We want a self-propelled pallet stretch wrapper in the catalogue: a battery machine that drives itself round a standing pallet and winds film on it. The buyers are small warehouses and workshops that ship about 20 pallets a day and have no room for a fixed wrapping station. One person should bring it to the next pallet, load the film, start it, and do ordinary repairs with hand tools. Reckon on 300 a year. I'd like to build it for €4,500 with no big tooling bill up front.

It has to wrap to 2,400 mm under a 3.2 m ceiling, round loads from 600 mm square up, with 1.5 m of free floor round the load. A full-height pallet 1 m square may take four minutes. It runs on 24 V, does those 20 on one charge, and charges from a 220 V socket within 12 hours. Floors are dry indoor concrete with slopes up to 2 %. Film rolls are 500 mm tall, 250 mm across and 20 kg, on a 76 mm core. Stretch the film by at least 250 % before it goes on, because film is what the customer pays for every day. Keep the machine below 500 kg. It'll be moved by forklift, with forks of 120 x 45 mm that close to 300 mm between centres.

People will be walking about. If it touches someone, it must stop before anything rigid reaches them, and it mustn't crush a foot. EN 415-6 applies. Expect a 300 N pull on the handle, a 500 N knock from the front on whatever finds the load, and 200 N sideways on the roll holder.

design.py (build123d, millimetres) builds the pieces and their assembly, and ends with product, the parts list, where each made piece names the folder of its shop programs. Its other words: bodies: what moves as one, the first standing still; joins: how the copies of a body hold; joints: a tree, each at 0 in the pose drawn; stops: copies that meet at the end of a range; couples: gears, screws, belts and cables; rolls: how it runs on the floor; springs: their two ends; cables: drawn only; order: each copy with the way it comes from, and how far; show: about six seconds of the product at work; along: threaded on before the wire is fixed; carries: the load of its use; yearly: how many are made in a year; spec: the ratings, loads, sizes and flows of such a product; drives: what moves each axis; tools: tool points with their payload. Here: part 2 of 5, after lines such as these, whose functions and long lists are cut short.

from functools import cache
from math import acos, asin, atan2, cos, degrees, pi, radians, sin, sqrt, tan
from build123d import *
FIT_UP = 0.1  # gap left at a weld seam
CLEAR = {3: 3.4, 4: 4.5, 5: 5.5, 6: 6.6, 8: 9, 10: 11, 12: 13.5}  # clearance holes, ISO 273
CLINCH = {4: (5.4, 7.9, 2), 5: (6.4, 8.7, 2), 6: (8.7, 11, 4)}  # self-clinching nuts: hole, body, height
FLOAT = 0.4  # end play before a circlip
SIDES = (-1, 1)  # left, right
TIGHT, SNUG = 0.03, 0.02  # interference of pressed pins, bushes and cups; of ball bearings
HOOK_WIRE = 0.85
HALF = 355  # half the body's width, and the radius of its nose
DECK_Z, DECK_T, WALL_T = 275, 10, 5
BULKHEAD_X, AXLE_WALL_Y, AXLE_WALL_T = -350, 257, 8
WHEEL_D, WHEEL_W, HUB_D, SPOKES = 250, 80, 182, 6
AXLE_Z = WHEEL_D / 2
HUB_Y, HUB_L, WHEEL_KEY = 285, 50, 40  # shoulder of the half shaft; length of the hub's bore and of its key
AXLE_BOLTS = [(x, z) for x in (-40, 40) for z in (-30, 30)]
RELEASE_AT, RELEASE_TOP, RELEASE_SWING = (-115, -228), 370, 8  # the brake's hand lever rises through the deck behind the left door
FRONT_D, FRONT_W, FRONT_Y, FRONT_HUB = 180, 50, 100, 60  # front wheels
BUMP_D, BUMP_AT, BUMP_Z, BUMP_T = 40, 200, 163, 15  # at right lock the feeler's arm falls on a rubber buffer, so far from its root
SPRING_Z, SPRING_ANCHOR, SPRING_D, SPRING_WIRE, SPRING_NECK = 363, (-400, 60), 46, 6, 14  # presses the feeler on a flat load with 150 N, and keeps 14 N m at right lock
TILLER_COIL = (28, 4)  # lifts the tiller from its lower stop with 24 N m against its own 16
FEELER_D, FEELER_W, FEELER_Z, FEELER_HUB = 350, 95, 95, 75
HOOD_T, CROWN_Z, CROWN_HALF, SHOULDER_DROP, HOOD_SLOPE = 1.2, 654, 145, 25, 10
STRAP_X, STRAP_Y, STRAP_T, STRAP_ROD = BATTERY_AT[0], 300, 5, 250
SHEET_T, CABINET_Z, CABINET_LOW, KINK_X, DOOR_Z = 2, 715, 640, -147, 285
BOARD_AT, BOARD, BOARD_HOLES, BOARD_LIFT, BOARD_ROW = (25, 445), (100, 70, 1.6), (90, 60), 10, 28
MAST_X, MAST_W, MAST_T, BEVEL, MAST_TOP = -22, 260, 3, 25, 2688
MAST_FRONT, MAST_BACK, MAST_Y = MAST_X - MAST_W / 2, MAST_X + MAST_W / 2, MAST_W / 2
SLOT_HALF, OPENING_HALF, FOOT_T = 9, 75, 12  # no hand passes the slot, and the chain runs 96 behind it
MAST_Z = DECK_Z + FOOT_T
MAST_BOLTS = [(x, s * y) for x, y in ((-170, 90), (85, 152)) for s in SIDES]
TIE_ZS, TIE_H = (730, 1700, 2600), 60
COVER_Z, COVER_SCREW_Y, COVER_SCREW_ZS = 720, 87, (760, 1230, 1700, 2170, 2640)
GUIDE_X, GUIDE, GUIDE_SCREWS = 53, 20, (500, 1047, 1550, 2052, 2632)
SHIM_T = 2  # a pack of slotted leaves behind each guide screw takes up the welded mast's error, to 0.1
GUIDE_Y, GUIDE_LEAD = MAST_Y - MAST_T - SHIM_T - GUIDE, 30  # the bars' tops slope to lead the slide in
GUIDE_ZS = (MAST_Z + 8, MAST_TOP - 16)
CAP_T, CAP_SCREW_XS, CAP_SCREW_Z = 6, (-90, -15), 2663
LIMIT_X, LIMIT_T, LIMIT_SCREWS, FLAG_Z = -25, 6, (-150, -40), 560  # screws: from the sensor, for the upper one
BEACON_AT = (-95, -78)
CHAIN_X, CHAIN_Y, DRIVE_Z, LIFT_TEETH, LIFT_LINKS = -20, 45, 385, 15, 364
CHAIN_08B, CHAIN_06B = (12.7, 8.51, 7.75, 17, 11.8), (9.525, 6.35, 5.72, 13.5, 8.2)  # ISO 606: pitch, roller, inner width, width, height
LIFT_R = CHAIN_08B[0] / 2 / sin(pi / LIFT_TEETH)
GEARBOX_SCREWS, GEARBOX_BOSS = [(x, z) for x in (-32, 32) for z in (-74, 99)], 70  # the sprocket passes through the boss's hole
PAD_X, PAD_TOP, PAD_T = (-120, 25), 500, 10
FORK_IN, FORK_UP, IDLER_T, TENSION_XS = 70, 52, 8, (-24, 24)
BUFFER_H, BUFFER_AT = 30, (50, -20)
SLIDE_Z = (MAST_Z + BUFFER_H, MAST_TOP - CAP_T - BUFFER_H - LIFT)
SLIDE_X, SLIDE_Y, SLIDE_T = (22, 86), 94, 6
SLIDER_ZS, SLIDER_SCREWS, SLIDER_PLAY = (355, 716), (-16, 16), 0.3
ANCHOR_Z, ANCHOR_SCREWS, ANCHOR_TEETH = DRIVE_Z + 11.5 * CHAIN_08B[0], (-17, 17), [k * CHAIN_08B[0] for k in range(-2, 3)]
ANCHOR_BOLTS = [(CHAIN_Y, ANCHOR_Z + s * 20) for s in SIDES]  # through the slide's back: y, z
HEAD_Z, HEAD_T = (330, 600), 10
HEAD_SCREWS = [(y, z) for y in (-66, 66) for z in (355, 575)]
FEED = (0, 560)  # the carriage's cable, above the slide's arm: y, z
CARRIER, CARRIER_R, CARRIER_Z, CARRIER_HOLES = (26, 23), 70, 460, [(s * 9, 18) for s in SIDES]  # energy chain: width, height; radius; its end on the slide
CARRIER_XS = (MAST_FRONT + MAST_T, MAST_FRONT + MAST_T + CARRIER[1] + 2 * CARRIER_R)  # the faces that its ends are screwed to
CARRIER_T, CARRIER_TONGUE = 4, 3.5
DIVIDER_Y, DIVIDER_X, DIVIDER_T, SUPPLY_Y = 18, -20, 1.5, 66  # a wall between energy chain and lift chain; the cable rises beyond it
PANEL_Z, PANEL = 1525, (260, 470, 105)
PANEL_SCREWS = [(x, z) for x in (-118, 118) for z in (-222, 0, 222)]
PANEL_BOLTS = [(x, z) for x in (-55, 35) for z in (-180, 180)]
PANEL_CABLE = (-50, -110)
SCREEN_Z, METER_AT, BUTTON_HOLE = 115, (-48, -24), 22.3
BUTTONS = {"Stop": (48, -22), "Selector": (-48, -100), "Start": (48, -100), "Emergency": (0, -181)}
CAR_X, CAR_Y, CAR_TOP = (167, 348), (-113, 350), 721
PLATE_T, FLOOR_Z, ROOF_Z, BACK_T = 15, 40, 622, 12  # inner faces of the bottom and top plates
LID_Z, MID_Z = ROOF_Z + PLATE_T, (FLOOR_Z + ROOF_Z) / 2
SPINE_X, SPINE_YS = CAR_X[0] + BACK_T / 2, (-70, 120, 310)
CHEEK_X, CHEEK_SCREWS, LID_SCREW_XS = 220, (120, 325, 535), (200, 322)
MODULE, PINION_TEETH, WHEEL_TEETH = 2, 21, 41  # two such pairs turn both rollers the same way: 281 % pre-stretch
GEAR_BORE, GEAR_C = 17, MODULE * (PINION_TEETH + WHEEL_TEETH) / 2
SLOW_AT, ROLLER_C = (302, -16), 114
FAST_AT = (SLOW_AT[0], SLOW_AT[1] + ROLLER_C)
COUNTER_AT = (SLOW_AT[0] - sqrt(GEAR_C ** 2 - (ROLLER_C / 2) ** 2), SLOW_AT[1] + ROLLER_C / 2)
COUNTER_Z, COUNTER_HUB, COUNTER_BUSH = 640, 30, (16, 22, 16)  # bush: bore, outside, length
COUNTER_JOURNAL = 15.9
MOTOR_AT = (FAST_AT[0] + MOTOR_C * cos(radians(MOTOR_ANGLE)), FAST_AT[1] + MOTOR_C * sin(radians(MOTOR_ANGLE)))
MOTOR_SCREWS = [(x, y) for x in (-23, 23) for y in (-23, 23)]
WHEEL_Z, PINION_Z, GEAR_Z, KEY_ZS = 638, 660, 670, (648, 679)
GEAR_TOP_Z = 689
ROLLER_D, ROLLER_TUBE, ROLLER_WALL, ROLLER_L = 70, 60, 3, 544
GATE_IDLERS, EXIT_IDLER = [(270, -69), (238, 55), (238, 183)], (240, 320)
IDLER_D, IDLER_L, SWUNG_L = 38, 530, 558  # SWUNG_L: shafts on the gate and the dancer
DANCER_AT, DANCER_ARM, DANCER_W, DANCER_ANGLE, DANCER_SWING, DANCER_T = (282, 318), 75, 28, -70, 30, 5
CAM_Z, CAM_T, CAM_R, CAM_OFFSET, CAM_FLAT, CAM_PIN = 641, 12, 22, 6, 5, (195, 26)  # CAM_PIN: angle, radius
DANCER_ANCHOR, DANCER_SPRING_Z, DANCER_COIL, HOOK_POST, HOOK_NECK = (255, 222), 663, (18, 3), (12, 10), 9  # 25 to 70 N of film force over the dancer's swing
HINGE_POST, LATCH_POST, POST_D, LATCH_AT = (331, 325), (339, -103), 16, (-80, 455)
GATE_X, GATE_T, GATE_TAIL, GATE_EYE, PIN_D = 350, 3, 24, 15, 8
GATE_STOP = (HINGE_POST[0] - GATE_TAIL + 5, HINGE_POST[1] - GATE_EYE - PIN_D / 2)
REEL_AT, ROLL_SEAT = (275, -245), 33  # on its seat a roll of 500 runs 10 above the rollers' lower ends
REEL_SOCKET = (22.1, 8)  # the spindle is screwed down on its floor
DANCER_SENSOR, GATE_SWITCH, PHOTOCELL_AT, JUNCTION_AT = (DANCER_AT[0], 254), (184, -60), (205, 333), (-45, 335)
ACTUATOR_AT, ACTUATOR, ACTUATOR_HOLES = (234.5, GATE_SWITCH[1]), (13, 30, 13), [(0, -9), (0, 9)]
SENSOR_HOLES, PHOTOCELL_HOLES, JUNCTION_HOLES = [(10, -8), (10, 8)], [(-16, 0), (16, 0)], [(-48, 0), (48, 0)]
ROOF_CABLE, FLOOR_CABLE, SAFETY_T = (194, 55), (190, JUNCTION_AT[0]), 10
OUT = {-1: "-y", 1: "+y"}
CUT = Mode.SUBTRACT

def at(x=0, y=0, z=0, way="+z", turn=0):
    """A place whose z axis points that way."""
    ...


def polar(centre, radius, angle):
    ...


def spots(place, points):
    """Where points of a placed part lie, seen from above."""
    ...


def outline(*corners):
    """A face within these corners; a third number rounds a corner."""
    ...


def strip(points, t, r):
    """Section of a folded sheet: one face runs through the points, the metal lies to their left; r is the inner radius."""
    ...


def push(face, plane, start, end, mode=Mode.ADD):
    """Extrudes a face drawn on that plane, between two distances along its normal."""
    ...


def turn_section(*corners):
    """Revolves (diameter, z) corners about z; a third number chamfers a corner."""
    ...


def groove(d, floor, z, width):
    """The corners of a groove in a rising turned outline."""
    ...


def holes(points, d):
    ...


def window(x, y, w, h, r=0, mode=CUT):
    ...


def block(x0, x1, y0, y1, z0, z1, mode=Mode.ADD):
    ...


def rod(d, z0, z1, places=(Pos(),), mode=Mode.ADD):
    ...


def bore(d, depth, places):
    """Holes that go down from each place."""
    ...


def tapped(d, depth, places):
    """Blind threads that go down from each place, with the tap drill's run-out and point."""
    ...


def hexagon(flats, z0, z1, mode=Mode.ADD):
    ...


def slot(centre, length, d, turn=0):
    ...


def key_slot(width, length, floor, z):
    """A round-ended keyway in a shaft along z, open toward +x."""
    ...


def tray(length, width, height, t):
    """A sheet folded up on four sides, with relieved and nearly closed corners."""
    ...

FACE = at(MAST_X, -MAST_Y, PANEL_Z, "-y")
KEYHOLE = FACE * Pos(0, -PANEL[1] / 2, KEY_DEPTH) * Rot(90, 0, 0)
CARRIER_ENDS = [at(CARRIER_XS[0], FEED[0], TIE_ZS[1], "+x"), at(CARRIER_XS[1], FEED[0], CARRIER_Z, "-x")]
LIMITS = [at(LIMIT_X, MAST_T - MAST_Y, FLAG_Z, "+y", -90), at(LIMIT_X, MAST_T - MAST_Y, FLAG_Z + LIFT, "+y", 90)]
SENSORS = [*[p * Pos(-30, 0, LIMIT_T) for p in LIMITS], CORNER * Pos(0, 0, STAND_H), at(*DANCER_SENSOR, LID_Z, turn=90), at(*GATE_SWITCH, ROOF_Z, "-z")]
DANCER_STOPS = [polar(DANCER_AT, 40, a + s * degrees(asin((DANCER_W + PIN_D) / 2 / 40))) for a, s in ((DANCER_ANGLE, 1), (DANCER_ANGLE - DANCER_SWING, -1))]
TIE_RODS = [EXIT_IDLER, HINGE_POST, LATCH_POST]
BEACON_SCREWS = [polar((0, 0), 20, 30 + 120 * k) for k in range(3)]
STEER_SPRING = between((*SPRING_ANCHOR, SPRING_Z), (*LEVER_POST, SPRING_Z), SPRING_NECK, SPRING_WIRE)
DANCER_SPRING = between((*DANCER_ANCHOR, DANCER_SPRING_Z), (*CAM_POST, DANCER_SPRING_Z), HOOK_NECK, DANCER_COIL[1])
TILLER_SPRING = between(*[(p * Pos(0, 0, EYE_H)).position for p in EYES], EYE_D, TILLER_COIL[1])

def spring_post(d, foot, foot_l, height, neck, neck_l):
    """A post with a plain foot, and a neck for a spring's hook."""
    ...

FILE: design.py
# ---------------------------------------------------------------- mast and lift
def mast_half(side):
    y = -MAST_Y
    wall = lambda x, z: at(x, y, z, "-y")
    with BuildPart() as half:
        push(strip([(MAST_FRONT, -OPENING_HALF), (MAST_FRONT, y + BEVEL), (MAST_FRONT + BEVEL, y), (MAST_BACK - BEVEL, y), (MAST_BACK, y + BEVEL), (MAST_BACK, -SLOT_HALF)], MAST_T, 3), Plane.XY, MAST_Z, MAST_TOP)
        bore(CLEAR[8], 4, [wall(GUIDE_X, z) for z in GUIDE_SCREWS])
        bore(CLEAR[6], 4, [wall(x, CAP_SCREW_Z) for x in CAP_SCREW_XS])
        bore(CLINCH[5][0], 4, [at(MAST_FRONT, -COVER_SCREW_Y, z, "-x") for z in COVER_SCREW_ZS])
        if side < 0:
            bore(CLEAR[6], 4, [p * Pos(x, 0, -MAST_T) * Rot(180, 0, 0) for p in LIMITS for x in LIMIT_SCREWS])
            bore(CLINCH[6][0], 4, [FACE * Pos(*p) for p in PANEL_BOLTS])
            bore(30, 4, [FACE * Pos(*PANEL_CABLE)])
        else:
            bore(GEARBOX_BOSS + 1, 4, [wall(CHAIN_X, DRIVE_Z)])
            bore(CLEAR[8], 4, [wall(CHAIN_X + x, DRIVE_Z + z) for x, z in GEARBOX_SCREWS])
            mirror(about=Plane.XZ, mode=Mode.REPLACE)
    return half.part


def make_mast_left():
    return mast_half(-1)


def make_mast_right():
    return mast_half(1)


def make_mast_foot():
    with BuildPart() as foot:
        with BuildSketch():
            add(outline((-194, -120, 10), (-140, -170, 10), (MAST_BACK + 3, -170, 10), (MAST_BACK + 3, 170, 10), (-140, 170, 10), (-194, 120, 10)))
            holes(MAST_BOLTS, CLEAR[12])
            holes([BUFFER_AT], 8)
        extrude(amount=FOOT_T)
    return foot.part


def make_gearbox_pad():
    with BuildPart() as pad:
        with BuildSketch():
            add(outline((PAD_X[0], MAST_Z), (PAD_X[1], MAST_Z), (PAD_X[1], PAD_TOP, 8), (PAD_X[0], PAD_TOP, 8)))
            holes([(CHAIN_X, DRIVE_Z)], GEARBOX_BOSS + 0.4)
            holes([(CHAIN_X + x, DRIVE_Z + z) for x, z in GEARBOX_SCREWS], 8)
        extrude(amount=PAD_T)
    return pad.part


def make_mast_tie():
    with BuildPart() as tie:
        with BuildSketch():
            Rectangle(2 * (OPENING_HALF - FIT_UP), TIE_H)
            holes(CARRIER_HOLES, 4)
        extrude(amount=MAST_T)
    return tie.part


def make_mast_divider():
    x = CARRIER_XS[0]
    with BuildPart() as divider:
        push(strip([(x, DIVIDER_Y + 22), (x, DIVIDER_Y), (DIVIDER_X, DIVIDER_Y)], DIVIDER_T, DIVIDER_T), Plane.XY, TIE_ZS[0] - TIE_H / 2, TIE_ZS[1] + TIE_H / 2)
    return divider.part


def make_mast_cover():
    with BuildPart() as cover:
        with BuildSketch():
            window(0, (COVER_Z + MAST_TOP) / 2, 2 * COVER_SCREW_Y + 24, MAST_TOP - COVER_Z, 3, Mode.ADD)
            holes([(s * COVER_SCREW_Y, z) for s in SIDES for z in COVER_SCREW_ZS], CLEAR[5])
        extrude(amount=HOOD_T)
    return cover.part


def make_mast_cap():
    y, r, b = MAST_Y - MAST_T, MAST_W / 2 - MAST_T - 0.5, BEVEL - 1
    with BuildPart() as cap:
        with BuildSketch(Plane.XY.offset(-CAP_T)):
            add(outline(*[(MAST_X + u * p, v * q) for u, v in ((1, 1), (-1, 1), (-1, -1), (1, -1)) for p, q in ((r, r - b), (r - b, r))[::u * v]]))
            for s in SIDES:  # reliefs beside the flanges
                window(-52, s * y, 132, 30)
        extrude(amount=CAP_T)
        push(strip([(y, -38), (y, 0), (-y, 0), (-y, -38)], CAP_T, 6), Plane.YZ, -112, 8)
        bore(6, CAP_T + 1, [at(x, s * y, CAP_SCREW_Z - MAST_TOP, OUT[s]) for x in CAP_SCREW_XS for s in SIDES])
        bore(CLEAR[8], CAP_T + 1, [(CHAIN_X + x, CHAIN_Y) for x in TENSION_XS])
        bore(CLEAR[8], CAP_T + 1, [BUFFER_AT])
        bore(10, CAP_T + 1, [BEACON_AT])
        bore(CLEAR[4], CAP_T + 1, spots(Pos(*BEACON_AT), BEACON_SCREWS))
    return cap.part


def make_guide_bar():  # its face toward the slide is +y
    low, top = GUIDE_ZS
    with BuildPart() as bar:
        slope = GUIDE / 2 * tan(radians(GUIDE_LEAD))
        push(outline((-GUIDE / 2, low), (GUIDE / 2, low), (GUIDE / 2, top - slope), (-GUIDE / 2, top + slope)), Plane.YZ, -GUIDE / 2, GUIDE / 2)
        rod(8, -GUIDE, GUIDE, [at(0, 0, z, "-y") for z in GUIDE_SCREWS], CUT)
    return bar.part


def make_guide_shim():
    with BuildPart() as shim:
        with BuildSketch():
            RectangleRounded(GUIDE + 16, 40, 2)
            add(slot((0, -15), 30, CLEAR[8], 90), mode=CUT)
        extrude(amount=SHIM_T)
    return shim.part


def make_limit_bracket():
    with BuildPart() as plate:
        with BuildSketch():
            window((LIMIT_SCREWS[0] - 2) / 2, 0, 26 - LIMIT_SCREWS[0], 34, 5, Mode.ADD)
            holes([(x, 0) for x in LIMIT_SCREWS], 6)
            holes([(x - 30, y) for x, y in SENSOR_HOLES], 4)
        extrude(amount=LIMIT_T)
    return plate.part


def make_idler_fork():
    y = FORK_IN / 2 + IDLER_T
    with BuildPart() as fork:
        push(strip([(y, -20), (y, FORK_UP), (-y, FORK_UP), (-y, -20)], IDLER_T, 12), Plane.YZ, -37, 37)
        rod(12.3, -y, y, [at(way="-y")], CUT)
        bore(8, IDLER_T + 1, [(x, 0, FORK_UP) for x in TENSION_XS])
    return fork.part


def spacer(inner, outer, length):
    with BuildPart() as ring:
        turn_section((inner, 0, 0.3), (outer, 0, 0.3), (outer, length, 0.3), (inner, length, 0.3))
    return ring.part


def make_idler_spacer():
    return spacer(12.2, 18, (FORK_IN - 18) / 2)


def make_slide_body():
    x0, x1 = SLIDE_X
    with BuildPart() as slide:
        push(strip([(x0, -SLIDE_Y), (x1, -SLIDE_Y), (x1, SLIDE_Y), (x0, SLIDE_Y)], SLIDE_T, 8), Plane.XY, *SLIDE_Z)
        block(LIMIT_X - 20, x0, -SLIDE_Y, SLIDE_T - SLIDE_Y, FLAG_Z - 20, FLAG_Z + 20)  # flag for the limit switches
        bore(CLEAR[10], SLIDE_T + 1, [at(x1, *p, "+x") for p in ANCHOR_BOLTS])
        bore(CLEAR[6], SLIDE_T + 1, [at(GUIDE_X, s * SLIDE_Y, z + dz, OUT[s]) for s in SIDES for z in SLIDER_ZS for dz in SLIDER_SCREWS])
        bore(20, SLIDE_T + 1, [at(x1, *FEED, "+x")])
    return slide.part


def make_slide_rib():  # meets the buffer
    x, y = SLIDE_X[1] - SLIDE_T - FIT_UP, SLIDE_Y - SLIDE_T - FIT_UP
    with BuildPart() as rib:
        with BuildSketch():
            add(outline((SLIDE_X[0], -y), (x, -y, 9), (x, y, 9), (SLIDE_X[0], y)))
        extrude(amount=SLIDE_T)
    return rib.part


def make_carrier_bracket():  # holds the energy chain's moving end
    x, low = CARRIER_XS[1], CARRIER_Z - 40
    with BuildPart() as bracket:
        push(strip([(x, CARRIER_Z + 30), (x, low), (SLIDE_X[1] - SLIDE_T, low)], CARRIER_T, CARRIER_T), Plane.XZ, -16, 16)
        bore(4, CARRIER_T + 1, [CARRIER_ENDS[1] * Pos(*p) for p in CARRIER_HOLES])
    return bracket.part


def make_slide_arm():
    with BuildPart() as arm:
        with BuildSketch():
            add(outline((SLIDE_X[1], HEAD_Z[0] - 5), (CAR_X[0] - HEAD_T, HEAD_Z[0] + 8), (CAR_X[0] - HEAD_T, FEED[1] - 22), (SLIDE_X[1], FEED[1] - 22)))
        extrude(amount=FOOT_T)
    return arm.part


def make_slide_head():
    with BuildPart() as head:
        with BuildSketch():
            window(0, sum(HEAD_Z) / 2, 170, HEAD_Z[1] - HEAD_Z[0], 12, Mode.ADD)
            holes(HEAD_SCREWS, CLEAR[8])
            holes([FEED, *ANCHOR_BOLTS], 24)  # for the cable, and for a socket wrench
        extrude(amount=HEAD_T)
    return head.part


SLIDER, SLIDER_FLOOR, SLIDER_LEAD = (50, 60, 27), GUIDE_Y - SLIDE_Y - SLIDER_PLAY, (8, 2)  # width, height, depth; thickness under the guide; lead-in of the flanks


def make_slider():  # screwed from inside the slide: a worn one is drawn off along its bar
    flank, end = GUIDE / 2 + SLIDER_PLAY, SLIDER[1] / 2
    half = [(flank + SLIDER_LEAD[1], -end), (flank, SLIDER_LEAD[0] - end), (flank, end - SLIDER_LEAD[0]), (flank + SLIDER_LEAD[1], end)]
    with BuildPart() as slider:
        block(-SLIDER[0] / 2, SLIDER[0] / 2, -end, end, 0, SLIDER[2])
        push(outline(*half, *[(-x, -y) for x, y in half]), Plane.XY, SLIDER_FLOOR, SLIDER[2], CUT)
        bore(7, SLIDER_FLOOR, [(0, y, SLIDER_FLOOR) for y in SLIDER_SCREWS])  # for brass inserts M6
    return slider.part


ANCHOR_X = CHAIN_X + LIFT_R - CHAIN_08B[4] / 2  # the anchor's face, level with the chain's inner edge
ANCHOR = (50, 65, round(SLIDE_X[1] - SLIDE_T - ANCHOR_X, 1))


def make_chain_anchor():  # tempered steel: one tooth alone bears the carriage and its roll twice over
    with BuildPart() as anchor:
        block(-ANCHOR[0] / 2, ANCHOR[0] / 2, -ANCHOR[1] / 2, ANCHOR[1] / 2, -ANCHOR[2], 0)
        block(-CHAIN_08B[3] / 2 - 0.1, CHAIN_08B[3] / 2 + 0.1, -ANCHOR[1], ANCHOR[1], -CHAIN_08B[4] - 0.1, 0, CUT)
        for y in ANCHOR_TEETH:  # stand between the chain's rollers
            block(-3.4, 3.4, y - 2, y + 2, -ANCHOR[2], 0)
        tapped(6, 14, [Pos(x, 0) for x in ANCHOR_SCREWS])
        tapped(10, 22, [at(0, z - ANCHOR_Z, -ANCHOR[2], "-z") for _, z in ANCHOR_BOLTS])
    return anchor.part


def make_chain_clamp():
    with BuildPart() as clamp:
        with BuildSketch():
            RectangleRounded(ANCHOR[0] + 4, ANCHOR[1], 4)
            holes([(x, 0) for x in ANCHOR_SCREWS], CLEAR[6])
        extrude(amount=WALL_T)
    return clamp.part


# ---------------------------------------------------------------- control panel
def make_panel_box():
    w, h, deep = PANEL
    with BuildPart() as box:
        tray(w, h, deep - 4, SHEET_T)
        for s in SIDES:  # lips that take the face's screws
            lip = [(w / 2, deep - 10), (w / 2, deep), (w / 2 - 20, deep)]
            push(strip([(s * x, z) for x, z in lip][::s], SHEET_T, 2), Plane.XZ, -h / 2 + 3, h / 2 - 3)
            block(SHEET_T + 2.4 - w / 2, w / 2 - SHEET_T - 2.4, s * h / 2, s * (h / 2 - SHEET_T), deep - 5, deep)
        bore(CLINCH[4][0], 3, [(x, z, deep) for x, z in PANEL_SCREWS])
        bore(CLEAR[6], 3, [(x, z, SHEET_T) for x, z in PANEL_BOLTS])
        bore(30, 3, [(*PANEL_CABLE, SHEET_T)])
        bore(18, 3, [(GUIDE_X - MAST_X, GUIDE_SCREWS[2] - PANEL_Z, SHEET_T)])  # clears a screw of the mast
        bore(BUTTON_HOLE, 3, [FACE.inverse() * KEYHOLE])
    return box.part


def make_panel_face():
    with BuildPart() as face:
        with BuildSketch():
            RectangleRounded(*PANEL[:2], 4)
            window(0, SCREEN_Z, 192, 138)  # cut-out of a 7-inch screen
            window(*METER_AT, 52, 24)
            holes(BUTTONS.values(), BUTTON_HOLE)
            holes(PANEL_SCREWS, CLEAR[4])
        extrude(amount=SHEET_T)
    return face.part


# ---------------------------------------------------------------- film carriage
def frame_holes():
    """What both plates of the carriage have."""
    holes([*TIE_RODS, *[(SPINE_X, y) for y in SPINE_YS]], CLEAR[6])
    holes([SLOW_AT, FAST_AT], 34)
    holes([DANCER_AT], 14)


def floor_outline():
    (x0, x1), (x, y) = CAR_X, REEL_AT
    y0, y1 = CAR_Y[0], HINGE_POST[1] + 13
    return outline((x0, y1), (x0, y0), (x - 55, y - 55, 50), (x + 55, y - 55, 50), (x1, y0, 30), (x1, y1, 6))


SEATS = ((40 - SNUG, 12), (40.04, 13))  # diameter, depth: the lower bearings are pressed in, the upper ones slide


def make_bottom_plate():  # seats for two 6203
    with BuildPart() as plate:
        with BuildSketch():
            add(floor_outline())
            frame_holes()
            holes([REEL_AT], CLEAR[8])
            holes([FLOOR_CABLE], 8.5)
            holes([*DANCER_STOPS, GATE_STOP], PIN_D - TIGHT)
        extrude(amount=-PLATE_T)
        bore(*SEATS[0], [SLOW_AT, FAST_AT])
        bore(*REEL_SOCKET, [REEL_AT])
    return plate.part


def make_top_plate():  # seats for two 6203
    (x0, x1), (y0, y1) = CAR_X, CAR_Y
    with BuildPart() as plate:
        with BuildSketch():
            add(outline((x0, y0, 3), (x1, y0, 3), (x1, y1, 3), (x0, y1, 3)))
            frame_holes()
            holes([MOTOR_AT], 42.5)  # the motor shifts to tension its chain
            holes([ROOF_CABLE], 11)  # two sensor leads pass, no finger
            holes(spots(Pos(*MOTOR_AT), MOTOR_SCREWS), 8.5)
            holes([DANCER_ANCHOR], HOOK_POST[1] - TIGHT)
            holes([COUNTER_AT], COUNTER_BUSH[0] - TIGHT)
            holes([*spots(SENSORS[3], SENSOR_HOLES), *spots(SENSORS[4], SENSOR_HOLES), *spots(Pos(*PHOTOCELL_AT), PHOTOCELL_HOLES)], 4)
        extrude(amount=PLATE_T)
        bore(*SEATS[1], [at(*p, way="-z") for p in (SLOW_AT, FAST_AT)])
        tapped(5, 9, [at(x, y, PLATE_T / 2, OUT[s]) for x in LID_SCREW_XS for s, y in zip(SIDES, CAR_Y)])
    return plate.part


def make_back_plate():
    with BuildPart() as plate:
        with BuildSketch(Plane.YZ):
            window(sum(CAR_Y) / 2, MID_Z, CAR_Y[1] - CAR_Y[0], ROOF_Z - FLOOR_Z, mode=Mode.ADD)
            holes(HEAD_SCREWS, 8)
            holes([FEED], 32)  # the carriage's plug passes
            holes(spots(Pos(*JUNCTION_AT), JUNCTION_HOLES), 4)
        extrude(amount=BACK_T)
        tapped(6, 14, [at(BACK_T / 2, y, z, way) for y in SPINE_YS for z, way in ((FLOOR_Z, "-z"), (ROOF_Z, "+z"))])
        tapped(5, 10, [at(BACK_T / 2, CAR_Y[0], z, "-y") for z in CHEEK_SCREWS])
    return plate.part


def make_carriage_cheek():
    with BuildPart() as cheek:
        with BuildSketch():
            add(outline((CAR_X[0] - 2, FLOOR_Z + 1, 3), (CHEEK_X, FLOOR_Z + 1, 3), (CHEEK_X, ROOF_Z - 4, 3), (CAR_X[0] - 2, ROOF_Z - 4, 3)))
            holes([(SPINE_X, z) for z in CHEEK_SCREWS], CLEAR[5])
        extrude(amount=SHEET_T)
    return cheek.part


COVER = at(sum(CAR_X) / 2, sum(CAR_Y) / 2, CAR_TOP, "-z", 90)


def make_carriage_cover():
    own = COVER.inverse()
    with BuildPart() as cover:
        tray(CAR_Y[1] - CAR_Y[0] + 2 * SHEET_T, CAR_X[1] - CAR_X[0] + 2 * SHEET_T + 0.6, CAR_TOP - ROOF_Z + 3, SHEET_T)
        bore(CLEAR[5], 3, [own * at(x, y + s * SHEET_T, ROOF_Z + PLATE_T / 2, OUT[s]) for x in LID_SCREW_XS for s, y in zip(SIDES, CAR_Y)])
        bore(20, 3, [own * at(PHOTOCELL_AT[0], CAR_Y[1] + SHEET_T, LID_Z + 22, "+y")])
    return cover.part


PLUG_D, PLUG_L, PLUG_FLANGE, PLUG_TIGHT = 55, 30, 3, 0.06
ROLLER_Z = (MID_Z - ROLLER_L / 2, MID_Z + ROLLER_L / 2)


def make_roller_tube():
    bore_d, deep = ROLLER_TUBE - 2 * ROLLER_WALL, PLUG_L + 2
    with BuildPart() as tube:
        turn_section((PLUG_D, 0, 0.5), (ROLLER_TUBE, 0, 0.3), (ROLLER_TUBE, ROLLER_L, 0.3), (PLUG_D, ROLLER_L, 0.5), (PLUG_D, ROLLER_L - deep), (bore_d, ROLLER_L - deep), (bore_d, deep), (PLUG_D, deep))
    return tube.part


def make_roller_sleeve():
    with BuildPart() as sleeve:
        rod(ROLLER_D, 7, ROLLER_L - 7)
        rod(ROLLER_TUBE + 0.1, 0, ROLLER_L, mode=CUT)
    return sleeve.part


def journal(*end):
    """The plug and its flange, the shoulder at z = 0 and a seat of 17 k5 for a 6203."""
    face, plug = ROLLER_Z[1] - ROOF_Z, PLUG_D + PLUG_TIGHT
    turn_section((0, face - PLUG_L), (plug, face - PLUG_L, 1), (plug, face), (ROLLER_TUBE, face), (ROLLER_TUBE, face + PLUG_FLANGE, 0.5), (23, face + PLUG_FLANGE), (23, 0, 0.3), (17.01, 0), *end)


def make_foot_journal():
    with BuildPart() as part:
        journal((17.01, 12, 0.8), (0, 12))
    return part.part


def make_drive_journal():  # relieved above the bearing; keyways for DIN 6885 A 5 x 5 x 16, groove for DIN 471 17 x 1
    z, d = GEAR_TOP_Z + FLOAT - ROOF_Z, GEAR_BORE - 0.04
    with BuildPart() as part:
        journal((17.01, 12), (d, 13), *groove(d, 16.2, z, 1.1), (d, z + 4, 0.8), (0, z + 4))
        for z in KEY_ZS:
            key_slot(5, 16, 5.5, z - ROOF_Z)
    return part.part


BACKLASH = 0.15


def gear_outline(teeth):
    """Involute teeth of 20 degrees; a tooth points along +x."""
    pitch = MODULE * teeth / 2
    base, root, tip = pitch * cos(radians(20)), pitch - 1.25 * MODULE, pitch + MODULE
    roll = lambda r: tan(acos(base / r)) - acos(base / r)
    half = lambda r: degrees((pi * MODULE / 2 - BACKLASH) / 2 / pitch + roll(pitch) - roll(max(r, base)))
    start = max(root, base)
    radii = [start + (tip - start) * k / 4 for k in range(5)]
    edges = []
    for a in (360 * k / teeth for k in range(teeth)):
        up, down = [polar((0, 0), r, a - half(r)) for r in radii], [polar((0, 0), r, a + half(r)) for r in radii[::-1]]
        feet = [polar((0, 0), root, b) for b in (a - half(root), a + half(root), a + 360 / teeth - half(root))]
        edges += [Edge.make_spline([Vector(p) for p in up]), Edge.make_line(up[-1], down[0]), Edge.make_spline([Vector(p) for p in down]), Edge.make_line(feet[1], feet[2])]
        if root < base:
            edges += [Edge.make_line(feet[0], up[0]), Edge.make_line(down[-1], feet[1])]
    return Face(Wire(edges))


def keyed_bore(d, key, floor):
    rod(d, -100, 100, mode=CUT)
    block(0, floor, -key / 2, key / 2, -100, 100, CUT)


def make_pinion():
    with BuildPart() as pinion:
        push(gear_outline(PINION_TEETH), Plane.XY, GEAR_Z - 1 - PINION_Z, GEAR_TOP_Z - PINION_Z)
        rod(30, 0, GEAR_Z - PINION_Z)
        keyed_bore(GEAR_BORE, 5.03, 10.8)
    return pinion.part


WHEEL_FACE = GEAR_TOP_Z - GEAR_Z
COUNTER_FACE = WHEEL_FACE + 2
COUNTER_NECK = ((COUNTER_HUB + 4, GEAR_Z - COUNTER_Z), (COUNTER_HUB + 0.04, GEAR_Z - COUNTER_Z), (COUNTER_HUB + 0.04, GEAR_TOP_Z - COUNTER_Z, 0.8))  # shoulder and seat


def make_gear_wheel():
    top = PINION_Z - WHEEL_Z
    with BuildPart() as wheel:
        push(gear_outline(WHEEL_TEETH), Plane.XY, top - WHEEL_FACE, top)
        rod(30, 0, top)
        keyed_bore(GEAR_BORE, 5.03, 10.8)
    return wheel.part


def make_counter_pinion():  # the counter wheel is pressed on its hub, a bush into each end
    top = GEAR_TOP_Z - COUNTER_Z
    with BuildPart() as pinion:
        push(gear_outline(PINION_TEETH), Plane.XY, 0, COUNTER_FACE)
        turn_section((0, 0), (COUNTER_HUB + 4, 0), *COUNTER_NECK, (0, top))
        rod(COUNTER_BUSH[1] - TIGHT, 0, top, mode=CUT)
    return pinion.part


def make_counter_wheel():
    with BuildPart() as wheel:
        push(gear_outline(WHEEL_TEETH), Plane.XY, 0, WHEEL_FACE)
        rod(COUNTER_HUB, 0, WHEEL_FACE, mode=CUT)
    return wheel.part


def make_counter_stud():
    d, collar, clip = COUNTER_BUSH[0], COUNTER_Z - LID_Z, GEAR_TOP_Z + FLOAT - LID_Z
    with BuildPart() as stud:
        turn_section((0, -PLATE_T), (d, -PLATE_T, 0.8), (d, 0), (24, 0), (24, collar, 0.3), (COUNTER_JOURNAL, collar),
                     *groove(COUNTER_JOURNAL, 15.2, clip, 1.1), (COUNTER_JOURNAL, clip + 4, 0.8), (0, clip + 4))
    return stud.part


SEAT_Z = ROOF_Z + 12  # top of the upper bearings


def make_gear_spacer():
    return spacer(17.2, 24, GEAR_TOP_Z - PINION_Z)


def make_sprocket_spacer():
    return spacer(17.2, 24, WHEEL_Z - SEAT_Z)


def make_idler_tube():  # seats for two 6201
    z, seat = IDLER_L / 2, 32 - SNUG
    with BuildPart() as tube:
        turn_section((seat, -z, 0.5), (IDLER_D, -z, 0.5), (IDLER_D, z, 0.5), (seat, z, 0.5), (seat, z - 10), (30, z - 10), (30, 10 - z), (seat, 10 - z))
    return tube.part


def idler_shaft(length):
    """Bright bar with a shoulder inside each 6201 and a groove for DIN 471 12 x 1 outside it."""
    z, seat, clip = length / 2, IDLER_L / 2 - 10 - FLOAT / 2, IDLER_L / 2 + FLOAT / 2
    with BuildPart() as shaft:
        turn_section((0, -z), (12, -z, 0.6), *groove(12, 11.5, -clip - 1.1, 1.1), (12, -seat), (15, -seat, 0.3),
                     (15, seat, 0.3), (12, seat), *groove(12, 11.5, clip, 1.1), (12, z, 0.6), (0, z))
        tapped(6, 15, [at(z=z), at(z=-z, way="-z")])
    return shaft.part


def make_fixed_shaft():
    return idler_shaft(ROOF_Z - FLOOR_Z)


def make_swung_shaft():
    return idler_shaft(SWUNG_L)


def make_carriage_post():
    z = (ROOF_Z - FLOOR_Z) / 2
    with BuildPart() as post:
        turn_section((0, -z), (POST_D, -z, 0.6), (POST_D, z, 0.6), (0, z))
        tapped(6, 12, [at(z=z), at(z=-z, way="-z")])
    return post.part


SWUNG_Z = (MID_Z - SWUNG_L / 2, MID_Z + SWUNG_L / 2)


def make_film_gate():  # swings out with its three idlers for threading; the fingers of its lugs pass between the stretch rollers' shafts
    x, (low, high), y0 = GATE_X, SWUNG_Z, CAR_Y[0] - SHEET_T
    (hx, hy), (ax, ay), start, spine = HINGE_POST, ACTUATOR_AT, LATCH_POST[1] + 15, GATE_X - 22
    fingers = [p for u, v in GATE_IDLERS[1:] for p in ((spine, v - 38, 10), (u - 14, v - 14, 12), (u - 14, v + 14, 12), (spine, v + 14, 10))]
    lug = outline((x - 7, start), (ax - 8.5, ay - 18, 6), (ax - 8.5, ay + 18, 6), (spine, ay + 18, 10), *fingers,
                  (spine, hy - 27, 10), (hx - GATE_EYE, hy - 15, 10), (hx - GATE_EYE, hy + GATE_TAIL, 3), (x - 7, hy + GATE_TAIL))
    with BuildPart() as gate:
        push(strip([(x - 35, y0), (x, y0), (x, hy + GATE_TAIL)], GATE_T, 3), Plane.XY, low + 8, high - 8)
        block(x - GATE_T, x, y0 + 10, start - 4, low - GATE_T, high + GATE_T)
        push(strip([(x - 8, low - GATE_T), (x, low - GATE_T), (x, high + GATE_T), (x - 8, high + GATE_T)], GATE_T, 3), Plane.XZ, -hy - GATE_TAIL, -start)
        for z in (low - GATE_T, high):
            push(lug, Plane.XY, z, z + GATE_T)
        rod(CLEAR[6], 0, ROOF_Z, GATE_IDLERS, CUT)
        rod(CLEAR[4], high, ROOF_Z, spots(Pos(*ACTUATOR_AT), ACTUATOR_HOLES), CUT)
        rod(POST_D + 0.3, 0, ROOF_Z, [HINGE_POST], CUT)
        bore(19.3, GATE_T + 1, [at(x, *LATCH_AT, "+x")])
    return gate.part


def make_gate_spacer():
    return spacer(POST_D + 0.2, 24, SWUNG_Z[0] - GATE_T - FLOOR_Z - FLOAT)


def turned_dancer_shaft():
    top = CAM_Z + CAM_T + 1
    with BuildPart() as shaft:
        turn_section((0, FLOOR_Z - 12), (11.95, FLOOR_Z - 12, 0.8), (11.95, FLOOR_Z + 1), (16, FLOOR_Z + 1, 0.3), (16, ROOF_Z - 1.3, 0.3), (11.95, ROOF_Z - 1.3), (11.95, top, 0.8), (0, top))
    return shaft.part


def make_dancer_shaft():  # with a flat for the cam's set screw
    with BuildPart() as shaft:
        add(turned_dancer_shaft())
        block(CAM_FLAT, 8, -8, 8, CAM_Z + 1, CAM_Z + CAM_T - 1, CUT)
    return shaft.part


def make_dancer_arm():
    with BuildPart() as arm:
        with BuildSketch():
            with Locations((DANCER_ARM / 2, 0)):
                SlotCenterToCenter(DANCER_ARM, DANCER_W)
            holes([(0, 0)], 16.3)
            holes([(DANCER_ARM, 0)], CLEAR[6])
        extrude(amount=DANCER_T)
    return arm.part


def make_dancer_cam():  # its rim draws away from the sensor as the film pulls
    with BuildPart() as cam:
        with BuildSketch():
            with Locations((-CAM_OFFSET, 0)):
                Circle(CAM_R)
            with Locations(polar((0, 0), CAM_PIN[1] / 2, CAM_PIN[0])):
                SlotCenterToCenter(CAM_PIN[1], 22, rotation=CAM_PIN[0])
            holes([(0, 0)], 12)
            holes([polar((0, 0), *CAM_PIN[::-1])], HOOK_POST[1] + 0.2)
        extrude(amount=CAM_T)
        bore(6, CAM_R - CAM_OFFSET, [at(CAM_R - CAM_OFFSET, 0, CAM_T / 2, "+x")])
    return cam.part


def make_cam_post():
    return spring_post(*HOOK_POST, CAM_T - 1, DANCER_SPRING_Z - CAM_Z - CAM_T, HOOK_NECK, 4)


def make_dancer_post():
    return spring_post(*HOOK_POST, PLATE_T - 1, DANCER_SPRING_Z - LID_Z, HOOK_NECK, 4)


def coil(outer, wire, length):
    r, half = (outer - wire) / 2, HOOK_WIRE * wire / 2
    with BuildPart() as spring:
        rod(outer, 2 * r, length - 2 * r)
        rod(outer - 2 * wire, 0, length, mode=CUT)
        for tip, s in ((half, 1), (length - half, -1)):
            with BuildLine(Plane.XZ) as path:
                Line((r, tip + s * (2 * r + wire)), (r, tip + s * r))
                ThreePointArc((r, tip + s * r), (0, tip), (-r, tip + s * r))
            with BuildSketch(Plane((r, 0, tip + s * (2 * r + wire)))):
                Circle(half)
            sweep(path=path.line)
    return spring.part


def make_steering_spring():
    return coil(SPRING_D, SPRING_WIRE, STEER_SPRING[1])


def make_tiller_spring():
    return coil(*TILLER_COIL, TILLER_SPRING[1])


def make_dancer_spring():
    return coil(*DANCER_COIL, DANCER_SPRING[1])


DISC_T, CONE_H, REEL_TUBE, REEL_L, SPIGOT = 3, 77, 45, 255, 25
REEL_SEAT, SPIGOT_D = 41, 41.1
REEL_Z = (FLOOR_Z + DISC_T, FLOOR_Z + DISC_T + CONE_H + REEL_L)  # under the lower cone and the upper one
SPINDLE_TOP = REEL_Z[1] + 50.5


def make_reel_spindle():
    foot, z = -REEL_SOCKET[1], SPINDLE_TOP - FLOOR_Z
    with BuildPart() as spindle:
        turn_section((0, foot), (22, foot, 0.5), (22, z, 0.8), (9.4, z), (9.4, z + 3), (12, z + 3), (12, z + 19, 1.2), (0, z + 19))
        tapped(8, 16, [at(z=foot, way="-z")])
    return spindle.part


def make_friction_disc():  # cork; drags on the reel under the film's weight
    with BuildPart() as disc:
        with BuildSketch():
            Circle(50)
            holes([(0, 0)], 22.5)
        extrude(amount=DISC_T)
    return disc.part


def make_lower_cone():
    with BuildPart() as cone:
        turn_section((22.3, 0, 0.5), (95, 0, 1), (95, 12, 1), (86, 12), (86, ROLL_SEAT, 0.5), (75, ROLL_SEAT), (75, ROLL_SEAT + 12), (54, CONE_H), (SPIGOT_D, CONE_H), (SPIGOT_D, CONE_H + SPIGOT, 1), (22.3, CONE_H + SPIGOT, 0.5))
    return cone.part


def make_reel_tube():
    with BuildPart() as tube:
        turn_section((REEL_SEAT, 0, 0.5), (REEL_TUBE, 0, 0.5), (REEL_TUBE, REEL_L, 0.5), (REEL_SEAT, REEL_L, 0.5),
                     (REEL_SEAT, REEL_L - SPIGOT - 1), (REEL_TUBE - 5, REEL_L - SPIGOT - 1), (REEL_TUBE - 5, SPIGOT + 1), (REEL_SEAT, SPIGOT + 1))
    return tube.part


def make_upper_cone():  # leads a 76 film core on
    with BuildPart() as cone:
        turn_section((22.3, -SPIGOT, 0.5), (SPIGOT_D, -SPIGOT, 1), (SPIGOT_D, 0), (60, 0), (74, 8), (74, 32), (46, 50), (22.3, 50, 0.5))
    return cone.part


# ---------------------------------------------------------------- standard parts
HEADS = {"ISO4762": {3: (5.5, 3), 4: (7, 4), 5: (8.5, 5), 6: (10, 6), 8: (13, 8), 10: (16, 10)},
         "ISO7380": {3: (5.7, 1.65), 4: (7.6, 2.2), 5: (9.5, 2.75), 6: (10.5, 3.3), 8: (14, 4.4)},
         "ISO4017": {8: (13, 5.3), 10: (16, 6.4), 12: (18, 7.5)}}


@cache
def make_screw(standard, d, length):
    with BuildPart() as screw:
        turn_section((0, -length), (d, -length, min(0.6, 0.12 * d)), (d, 0), (0, 0))
        if standard == "ISO4026":
            hexagon(d / 2, -0.5 * d, 0, CUT)
        elif standard == "ISO4017":
            hexagon(HEADS[standard][d][0], 0, HEADS[standard][d][1])
        else:
            head, high = HEADS[standard][d]
            crown = [(head, 0.15 * high), (0.9 * head, 0.45 * high), (0.7 * head, 0.8 * high), (0.45 * head, high)] if standard == "ISO7380" else [(head, high, 0.1 * d)]
            turn_section((0, 0), (head, 0), *crown, (0, high))
            hexagon(0.58 * d if standard == "ISO7380" else 0.8 * d, 0.45 * high, high, CUT)
    return screw.part


@cache
def make_lock_nut(d):  # ISO 7040
    flats, high, over = {8: (13, 6.8, 9.6), 12: (18, 10.8, 14.4), 20: (30, 18, 24)}[d]
    with BuildPart() as nut:
        hexagon(flats, 0, high)
        turn_section((0, high), (0.94 * flats, high), (0.8 * flats, over), (0, over))
        rod(d, 0, over, mode=CUT)
    return nut.part


@cache
def make_nut(d):  # ISO 4032
    with BuildPart() as nut:
        hexagon({6: 10, 8: 13}[d], 0, {6: 5.2, 8: 6.8}[d])
        rod(d, 0, d, mode=CUT)
    return nut.part

@cache
def make_clinch_nut(d):
    hole, body, high = CLINCH[d]
    with BuildPart() as nut:
        turn_section((d, -0.9), (hole, -0.9), (hole, 0), (body, 0), (body, high), (d, high))
    return nut.part


def make_insert():  # brass, M6 x 8, set in hot
    with BuildPart() as insert:
        turn_section((6, -8), (7, -8), (7, 0), (6, 0))
    return insert.part


def make_weld_nut():  # DIN 929 M12
    with BuildPart() as nut:
        hexagon(19, 0, 10)
        rod(12, 0, 10, mode=CUT)
    return nut.part


def make_weld_stud():  # ISO 13918 PT M6 x 12
    with BuildPart() as stud:
        turn_section((0, 0), (7.5, 0), (7.5, 1), (5.3, 1), (5.3, 2), (6, 2), (6, 12, 0.6), (0, 12))
    return stud.part


LEG_Z, CLIP_AT = 2.8, (15, 0, 8)  # top of what a weld stud's nut clamps; the cable in the P-clip


def make_earth_lug():
    with BuildPart() as lug:
        push(slot((5, 0), 10, 12), Plane.XY, 1, LEG_Z)
        rod(6, 8, 18, [at(0, 0, 4, "+x")])
        rod(6.4, 0, 5, mode=CUT)
    return lug.part


def make_cable_clip():
    across = [at(*CLIP_AT, "-y")]
    with BuildPart() as clip:
        block(-7.5, CLIP_AT[0], -7.5, 7.5, 1, LEG_Z)
        rod(16, -7.5, 7.5, across)
        rod(11.2, -8, 8, across, CUT)
        rod(6.4, 0, 5, mode=CUT)
    return clip.part


def edge_trim(x, y, w, h, r, t):
    """A rubber channel round a window in a sheet that lies below z = 0."""
    with BuildPart() as trim:
        for grow, z0, z1, mode in ((5, -t - 1.5, 1.5, Mode.ADD), (5, -t, 0, CUT), (0, -t, 0, Mode.ADD), (-1.5, -t - 1.5, 1.5, CUT)):
            push(outline(*[(x + u * (w / 2 + grow), y + v * (h / 2 + grow), r + grow) for u, v in ((-1, -1), (1, -1), (1, 1), (-1, 1))]), Plane.XY, z0, z1, mode)
    return trim.part


def make_strap_rod():
    with BuildPart() as stud:
        turn_section((0, -STRAP_ROD), (8, -STRAP_ROD, 0.6), (8, 0), (0, 0))
    return stud.part


@cache
def make_ring(inner, outer, high):  # washers and the rings of ball bearings
    with BuildPart() as ring:
        turn_section((inner, 0, 0.2), (outer, 0, 0.2), (outer, high, 0.2), (inner, high, 0.2))
    return ring.part


@cache
def make_circlip(d):  # DIN 471
    floor, thick, lug, back, eye, wide, gap = {12: (11.5, 1, 3.3, 1.8, 1.7, 3.4, 3.3), 16: (15.2, 1, 3.7, 2.2, 1.7, 3.4, 3.3),
                                               17: (16.2, 1, 3.8, 2.3, 1.7, 3.4, 3.3), 20: (19, 1.2, 4, 2.6, 2, 4, 3.6)}[d]
    r, across = floor / 2, (gap + wide) / 2
    with BuildPart() as ring:
        with BuildSketch():
            with Locations((0, 0.2 * back)):
                Circle(r + 0.8 * back)
            with Locations((-across, -0.6 * r), (across, -0.6 * r)):
                Rectangle(wide, r + lug, align=(Align.CENTER, Align.MAX))
            Circle(r + lug, mode=Mode.INTERSECT)
            Circle(r, mode=CUT)
            Rectangle(gap, r + 2 * lug, align=(Align.CENTER, Align.MAX), mode=CUT)
            holes([(s * across, -((r + lug - eye) ** 2 - across ** 2) ** 0.5) for s in SIDES], eye)
        extrude(amount=thick)
    return ring.part


@cache
def make_key(width, high, length):  # DIN 6885 A
    with BuildPart() as key:
        with BuildSketch():
            SlotOverall(length, width)
        extrude(amount=high)
    return key.part


@cache
def make_dowel(d, length):  # ISO 2338; hardened, ISO 8734
    with BuildPart() as pin:
        turn_section((0, 0), (d, 0, d / 10), (d, length, d / 10), (0, length))
    return pin.part


def make_taper_cup():  # 30206
    with BuildPart() as cup:
        turn_section((49.5, 0), (62, 0, 1), (62, 14, 0.3), (56.4, 14))
    return cup.part


def make_taper_cone():  # 30206, with its rollers and cage
    with BuildPart() as cone:
        turn_section((30, 1.25), (49.9, 1.25), (56.3, 14.2), (46, 15.5), (46, 17.25), (30, 17.25, 1))
    return cone.part


def make_shaft_seal():
    with BuildPart() as seal:
        turn_section((43, 0), (62, 0, 0.5), (62, 7, 0.5), (59, 7), (59, 2), (46, 2), (44, 6), (40, 5))
    return seal.part


def make_flanged_bush():
    with BuildPart() as bush:
        turn_section((12, -11), (14, -11, 0.4), (14, 0), (20, 0), (20, 1), (12, 1))
    return bush.part


def make_buffer():
    with BuildPart() as buffer:
        rod(30, 0, BUFFER_H)
        bore(8, 9, [at(way="-z"), at(z=BUFFER_H)])
    return buffer.part


def make_steering_buffer():
    with BuildPart() as buffer:
        turn_section((0, -23), (8, -23, 0.6), (8, 0), (BUMP_D, 0), (BUMP_D, BUMP_D), (0, BUMP_D))
        bore(8, 8, [at(z=BUMP_D)])
    return buffer.part


def make_carrier_end():
    """The end link of an energy chain, which leaves toward -y, and its fixing tongue."""
    w, h = CARRIER
    with BuildPart() as end:
        block(-w / 2 - 2, w / 2 + 2, -30, 28, 0, CARRIER_TONGUE)
        block(-w / 2 - 2, w / 2 + 2, -30, 0, 0, h)
        block(4 - w / 2, w / 2 - 4, -26, 0, 3, h - 3, CUT)
        rod(CLEAR[4], 0, CARRIER_TONGUE, CARRIER_HOLES, CUT)
    return end.part


def grommet(hole, wall):
    with BuildPart() as ring:
        turn_section((hole - 6, -wall - 2, 0.5), (hole + 2, -wall - 2, 1.5), (hole + 2, -wall), (hole, -wall), (hole, 0), (hole + 6, 0), (hole + 6, 2, 1.5), (hole - 6, 2, 0.5))
    return ring.part


def make_shoulder_screw():  # ISO 7379, 10 x 25
    with BuildPart() as screw:
        turn_section((0, -13), (8, -13, 0.6), (8, 0), (9.98, 0), (9.98, 25), (16, 25), (16, 32, 1), (0, 32))
        hexagon(5, 28, 32, CUT)
    return screw.part


def make_standoff():
    with BuildPart() as post:
        hexagon(5.5, 0, BOARD_LIFT)
        rod(3, -6, 0)
        bore(3, 6, [(0, 0, BOARD_LIFT)])
    return post.part


# ---------------------------------------------------------------- bought drive parts
def make_transaxle():
    across, (x, y) = [at(way="+y")], RELEASE_AT
    with BuildPart() as case:
        rod(50, -AXLE_WALL_Y - 11, AXLE_WALL_Y + 11, across)
        for s in SIDES:
            block(-52, 52, s * (AXLE_WALL_Y - 14), s * AXLE_WALL_Y, -42, 42)
        push(outline((75, -78, 68), (75, 78, 68), (-176, 58, 54), (-176, -58, 54)), Plane.XZ, -110, -25)  # gears and differential
        rod(96, -20, 150, across)
        rod(110, -165, 25, [at(x, way="+y")])  # motor
        rod(96, y + 8, -165, [at(x, way="+y")])  # brake, and the fork and pin of its lever
        for s in SIDES:
            block(x + s * 6.2, x + s * 12, y - 8, y + 8, -9, 9)
        rod(6, -12, 12, [at(x, y, 0, "+x")])
        for s in SIDES:
            bore(25.1, AXLE_WALL_Y - 49, [at(0, s * (AXLE_WALL_Y + 11), 0, OUT[s])])
            bore(10, 14, [at(x, s * AXLE_WALL_Y, z, OUT[s]) for x, z in AXLE_BOLTS])
    return case.part


def make_brake_lever():  # pulled outward it frees the brake, and the machine can be pushed
    with BuildPart() as lever:
        turn_section((0, 0), (10, 0), (10, RELEASE_TOP - AXLE_Z, 2), (0, RELEASE_TOP - AXLE_Z))
        rod(14, -6, 6, [at(way="+x")])
        rod(6.1, -6, 6, [at(way="+x")], CUT)
    return lever.part


def make_half_shaft():
    end = HUB_Y + HUB_L
    with BuildPart() as shaft:
        turn_section((0, 60.2), (25, 60.2), (25, HUB_Y), (20, HUB_Y), (20, end - 1, 0.5), (12, end - 1), (12, end + 19, 1), (0, end + 19))
        key_slot(6, WHEEL_KEY, 6.5, HUB_Y + HUB_L / 2)
    return shaft.part


def make_wheel_hub():
    inner, outer, end = HALF - WHEEL_W + 2, HALF - 2, HUB_Y + HUB_L
    with BuildPart() as hub:
        turn_section((20, HUB_Y, 0.5), (50, HUB_Y), (50, end - 24), (HUB_D - 14, end - 24), (HUB_D - 10, inner), (HUB_D, inner), (HUB_D, outer), (HUB_D - 12, outer),
                     (HUB_D - 22, end - 18), (56, end - 18), (52, end + 12), (38, end + 12), (38, end), (20, end, 0.5))
        for k in range(SPOKES):
            push(outline((24, end - 19), (HUB_D / 2 - 5, end - 19), (HUB_D / 2 - 5, outer - 2), (24, end + 9)), Plane.XZ.rotated((0, 0, 360 * k / SPOKES)), -9, 9)
        block(0, 12.8, -3, 3, HUB_Y, end, CUT)
    return hub.part


def tyre(inner, outer, z0, z1, shoulder):
    with BuildPart() as part:
        revolve(Plane.XZ * outline((inner / 2, z0), (outer / 2, z0, shoulder), (outer / 2, z1, shoulder), (inner / 2, z1)), Axis.Z)
    return part.part


def make_wheel_tyre():
    return tyre(HUB_D, WHEEL_D, HALF - WHEEL_W, HALF, 14)


def wheel_bearings(length):
    """Two 6204 and the tube between them."""
    with BuildPart() as part:
        turn_section((20, 0), (27, 0), (27, 0.5), (47, 0.5), (47, 14), (27, 14), (27, length - 14), (47, length - 14), (47, length - 0.5), (27, length - 0.5), (27, length), (20, length))
    return part.part


def wheel_centre(length, rim, width):
    a, b, m = (length - width) / 2, (length + width) / 2, length / 2
    with BuildPart() as part:
        turn_section((47.1, 1), (57, 1), (57, m - 3), (rim - 12, m - 3), (rim - 8, a), (rim, a), (rim, b), (rim - 8, b), (rim - 12, m + 3), (57, m + 3), (57, length - 1),
                     (47.1, length - 1), (47.1, length - 14.05), (40, length - 14.05), (40, 14.05), (47.1, 14.05))
    return part.part


def make_front_tread():
    return tyre(FRONT_D - 36, FRONT_D, (FRONT_HUB - FRONT_W) / 2, (FRONT_HUB + FRONT_W) / 2, 6)


def make_feeler_tyre():
    m, r = FEELER_HUB / 2, FEELER_D / 2
    with BuildPart() as part:
        revolve(Plane.XZ * outline((80, m - 32), (110, m - FEELER_W / 2, 30), (r, m - FEELER_W / 2, 32), (r, m + FEELER_W / 2, 32), (110, m + FEELER_W / 2, 30), (80, m + 32)), Axis.Z)
    return part.part


def make_tip_roller():
    with BuildPart() as roller:
        turn_section((10.1, 0.3), (60, 0.3, 2), (60, 24.7, 2), (10.1, 24.7))
    return roller.part


def make_lift_gearbox():
    along = [at(0, 50, 52, "+x")]
    with BuildPart() as unit:
        rod(GEARBOX_BOSS, CHAIN_Y + 25 - MAST_Y, 0)  # outrigger bearing
        push(outline((-58, -88, 12), (58, -88, 12), (58, 112, 12), (-58, 112, 12)), Plane.XY, 0, 12)  # flange
        push(outline((-60, -60, 40), (60, -60, 40), (60, 85, 10), (-60, 85, 10)), Plane.XY, 12, 95)
        rod(100, 60, 72, along)
        rod(90, 72, 235, along)  # motor
        rod(80, 235, 285, along)  # brake
        rod(25.1, -70, 85, mode=CUT)
        rod(CLEAR[8], 0, 12, GEARBOX_SCREWS, CUT)
    return unit.part


def make_lift_shaft():
    with BuildPart() as shaft:
        turn_section((0, CHAIN_Y - MAST_Y - 6), (25, CHAIN_Y - MAST_Y - 6, 1), (25, 84.9), (0, 84.9))
        key_slot(8, 22, 8.5, CHAIN_Y - MAST_Y + 10)
    return shaft.part


def make_stretch_motor():
    with BuildPart() as unit:
        turn_section((0, -230), (76, -230, 4), (76, -72), (80, -72), (80, 0, 1), (40, 0), (40, 3, 0.5), (12.1, 3), (12.1, -50), (0, -50))
        bore(6, 14, MOTOR_SCREWS)
    return unit.part


def make_stretch_shaft():
    with BuildPart() as shaft:
        turn_section((0, -49.9), (12, -49.9), (12, PINION_Z - ROOF_Z + 2, 0.5), (0, PINION_Z - ROOF_Z + 2))
        key_slot(4, 16, 3.5, KEY_ZS[0] + 1 - ROOF_Z)
    return shaft.part


def sprocket(chain, teeth, hub, length, d, key=None, screw=None, phase=0):
    """ISO 606 teeth about z = 0 and the hub toward +z; key is the keyway's width and floor, screw the set screw over it."""
    pitch, roller, inside = chain[:3]
    r, t, seat = pitch / 2 / sin(pi / teeth), round(0.93 * inside, 1), 0.505 * roller
    with BuildPart() as wheel:
        with BuildSketch(Plane.XY.offset(-t / 2)):
            Circle(r + 0.2 * pitch)
            with PolarLocations(r, teeth, phase):
                add(outline((-2 * seat, 0, seat), (0.35 * pitch, -(0.35 * pitch + 2 * seat) * tan(pi / 6)), (0.35 * pitch, (0.35 * pitch + 2 * seat) * tan(pi / 6))), mode=CUT)
        extrude(amount=t)
        if hub:
            rod(hub, 0, length - t / 2)
        keyed_bore(d, *key) if key else rod(d, -t, t, mode=CUT)
        if screw:
            bore(screw, hub / 2, [at(hub / 2, 0, length / 2, "+x")])
    return wheel.part


def make_idler_bearing():  # the idler sprocket's own, with a wide inner ring
    with BuildPart() as part:
        turn_section((12, -9), (19, -9), (19, -6), (42, -6), (42, -3.65), (39.9, -3.65), (39.9, 3.65), (42, 3.65), (42, 6), (19, 6), (19, 9), (12, 9))
    return part.part


def chain_pins(chain, teeth, centres, links):
    """Where the pins lie round sprockets at the origin and along +x, clockwise from the top of the first."""
    pitch = chain[0]
    a, b = [pitch / 2 / sin(pi / n) for n in teeth]
    lean = degrees(asin((a - b) / centres))
    run, wrap = centres * cos(radians(lean)) / pitch, teeth[1] * (0.5 - lean / 180)
    legs = [(run, lambda s: polar(polar((0, 0), a, 90 - lean), s * pitch, -lean)), (wrap, lambda s: polar((centres, 0), b, 90 - lean - s * 360 / teeth[1])),
            (run, lambda s: polar(polar((centres, 0), b, lean - 90), s * pitch, 180 + lean)), (links, lambda s: polar((0, 0), a, lean - 90 - s * 360 / teeth[0]))]
    pins, start = [], 0
    for length, place in legs:
        pins += [place(s - start) for s in range(len(pins), links) if s < start + length]
        start += length
    return pins


def phase(place, pins, chain_place):
    """The angle, on a sprocket at that place, of the chain's nearest pin."""
    x, y, _ = min(((place.inverse() * chain_place * Pos(*p)).position for p in pins), key=lambda v: v.length)
    return degrees(atan2(y, x))
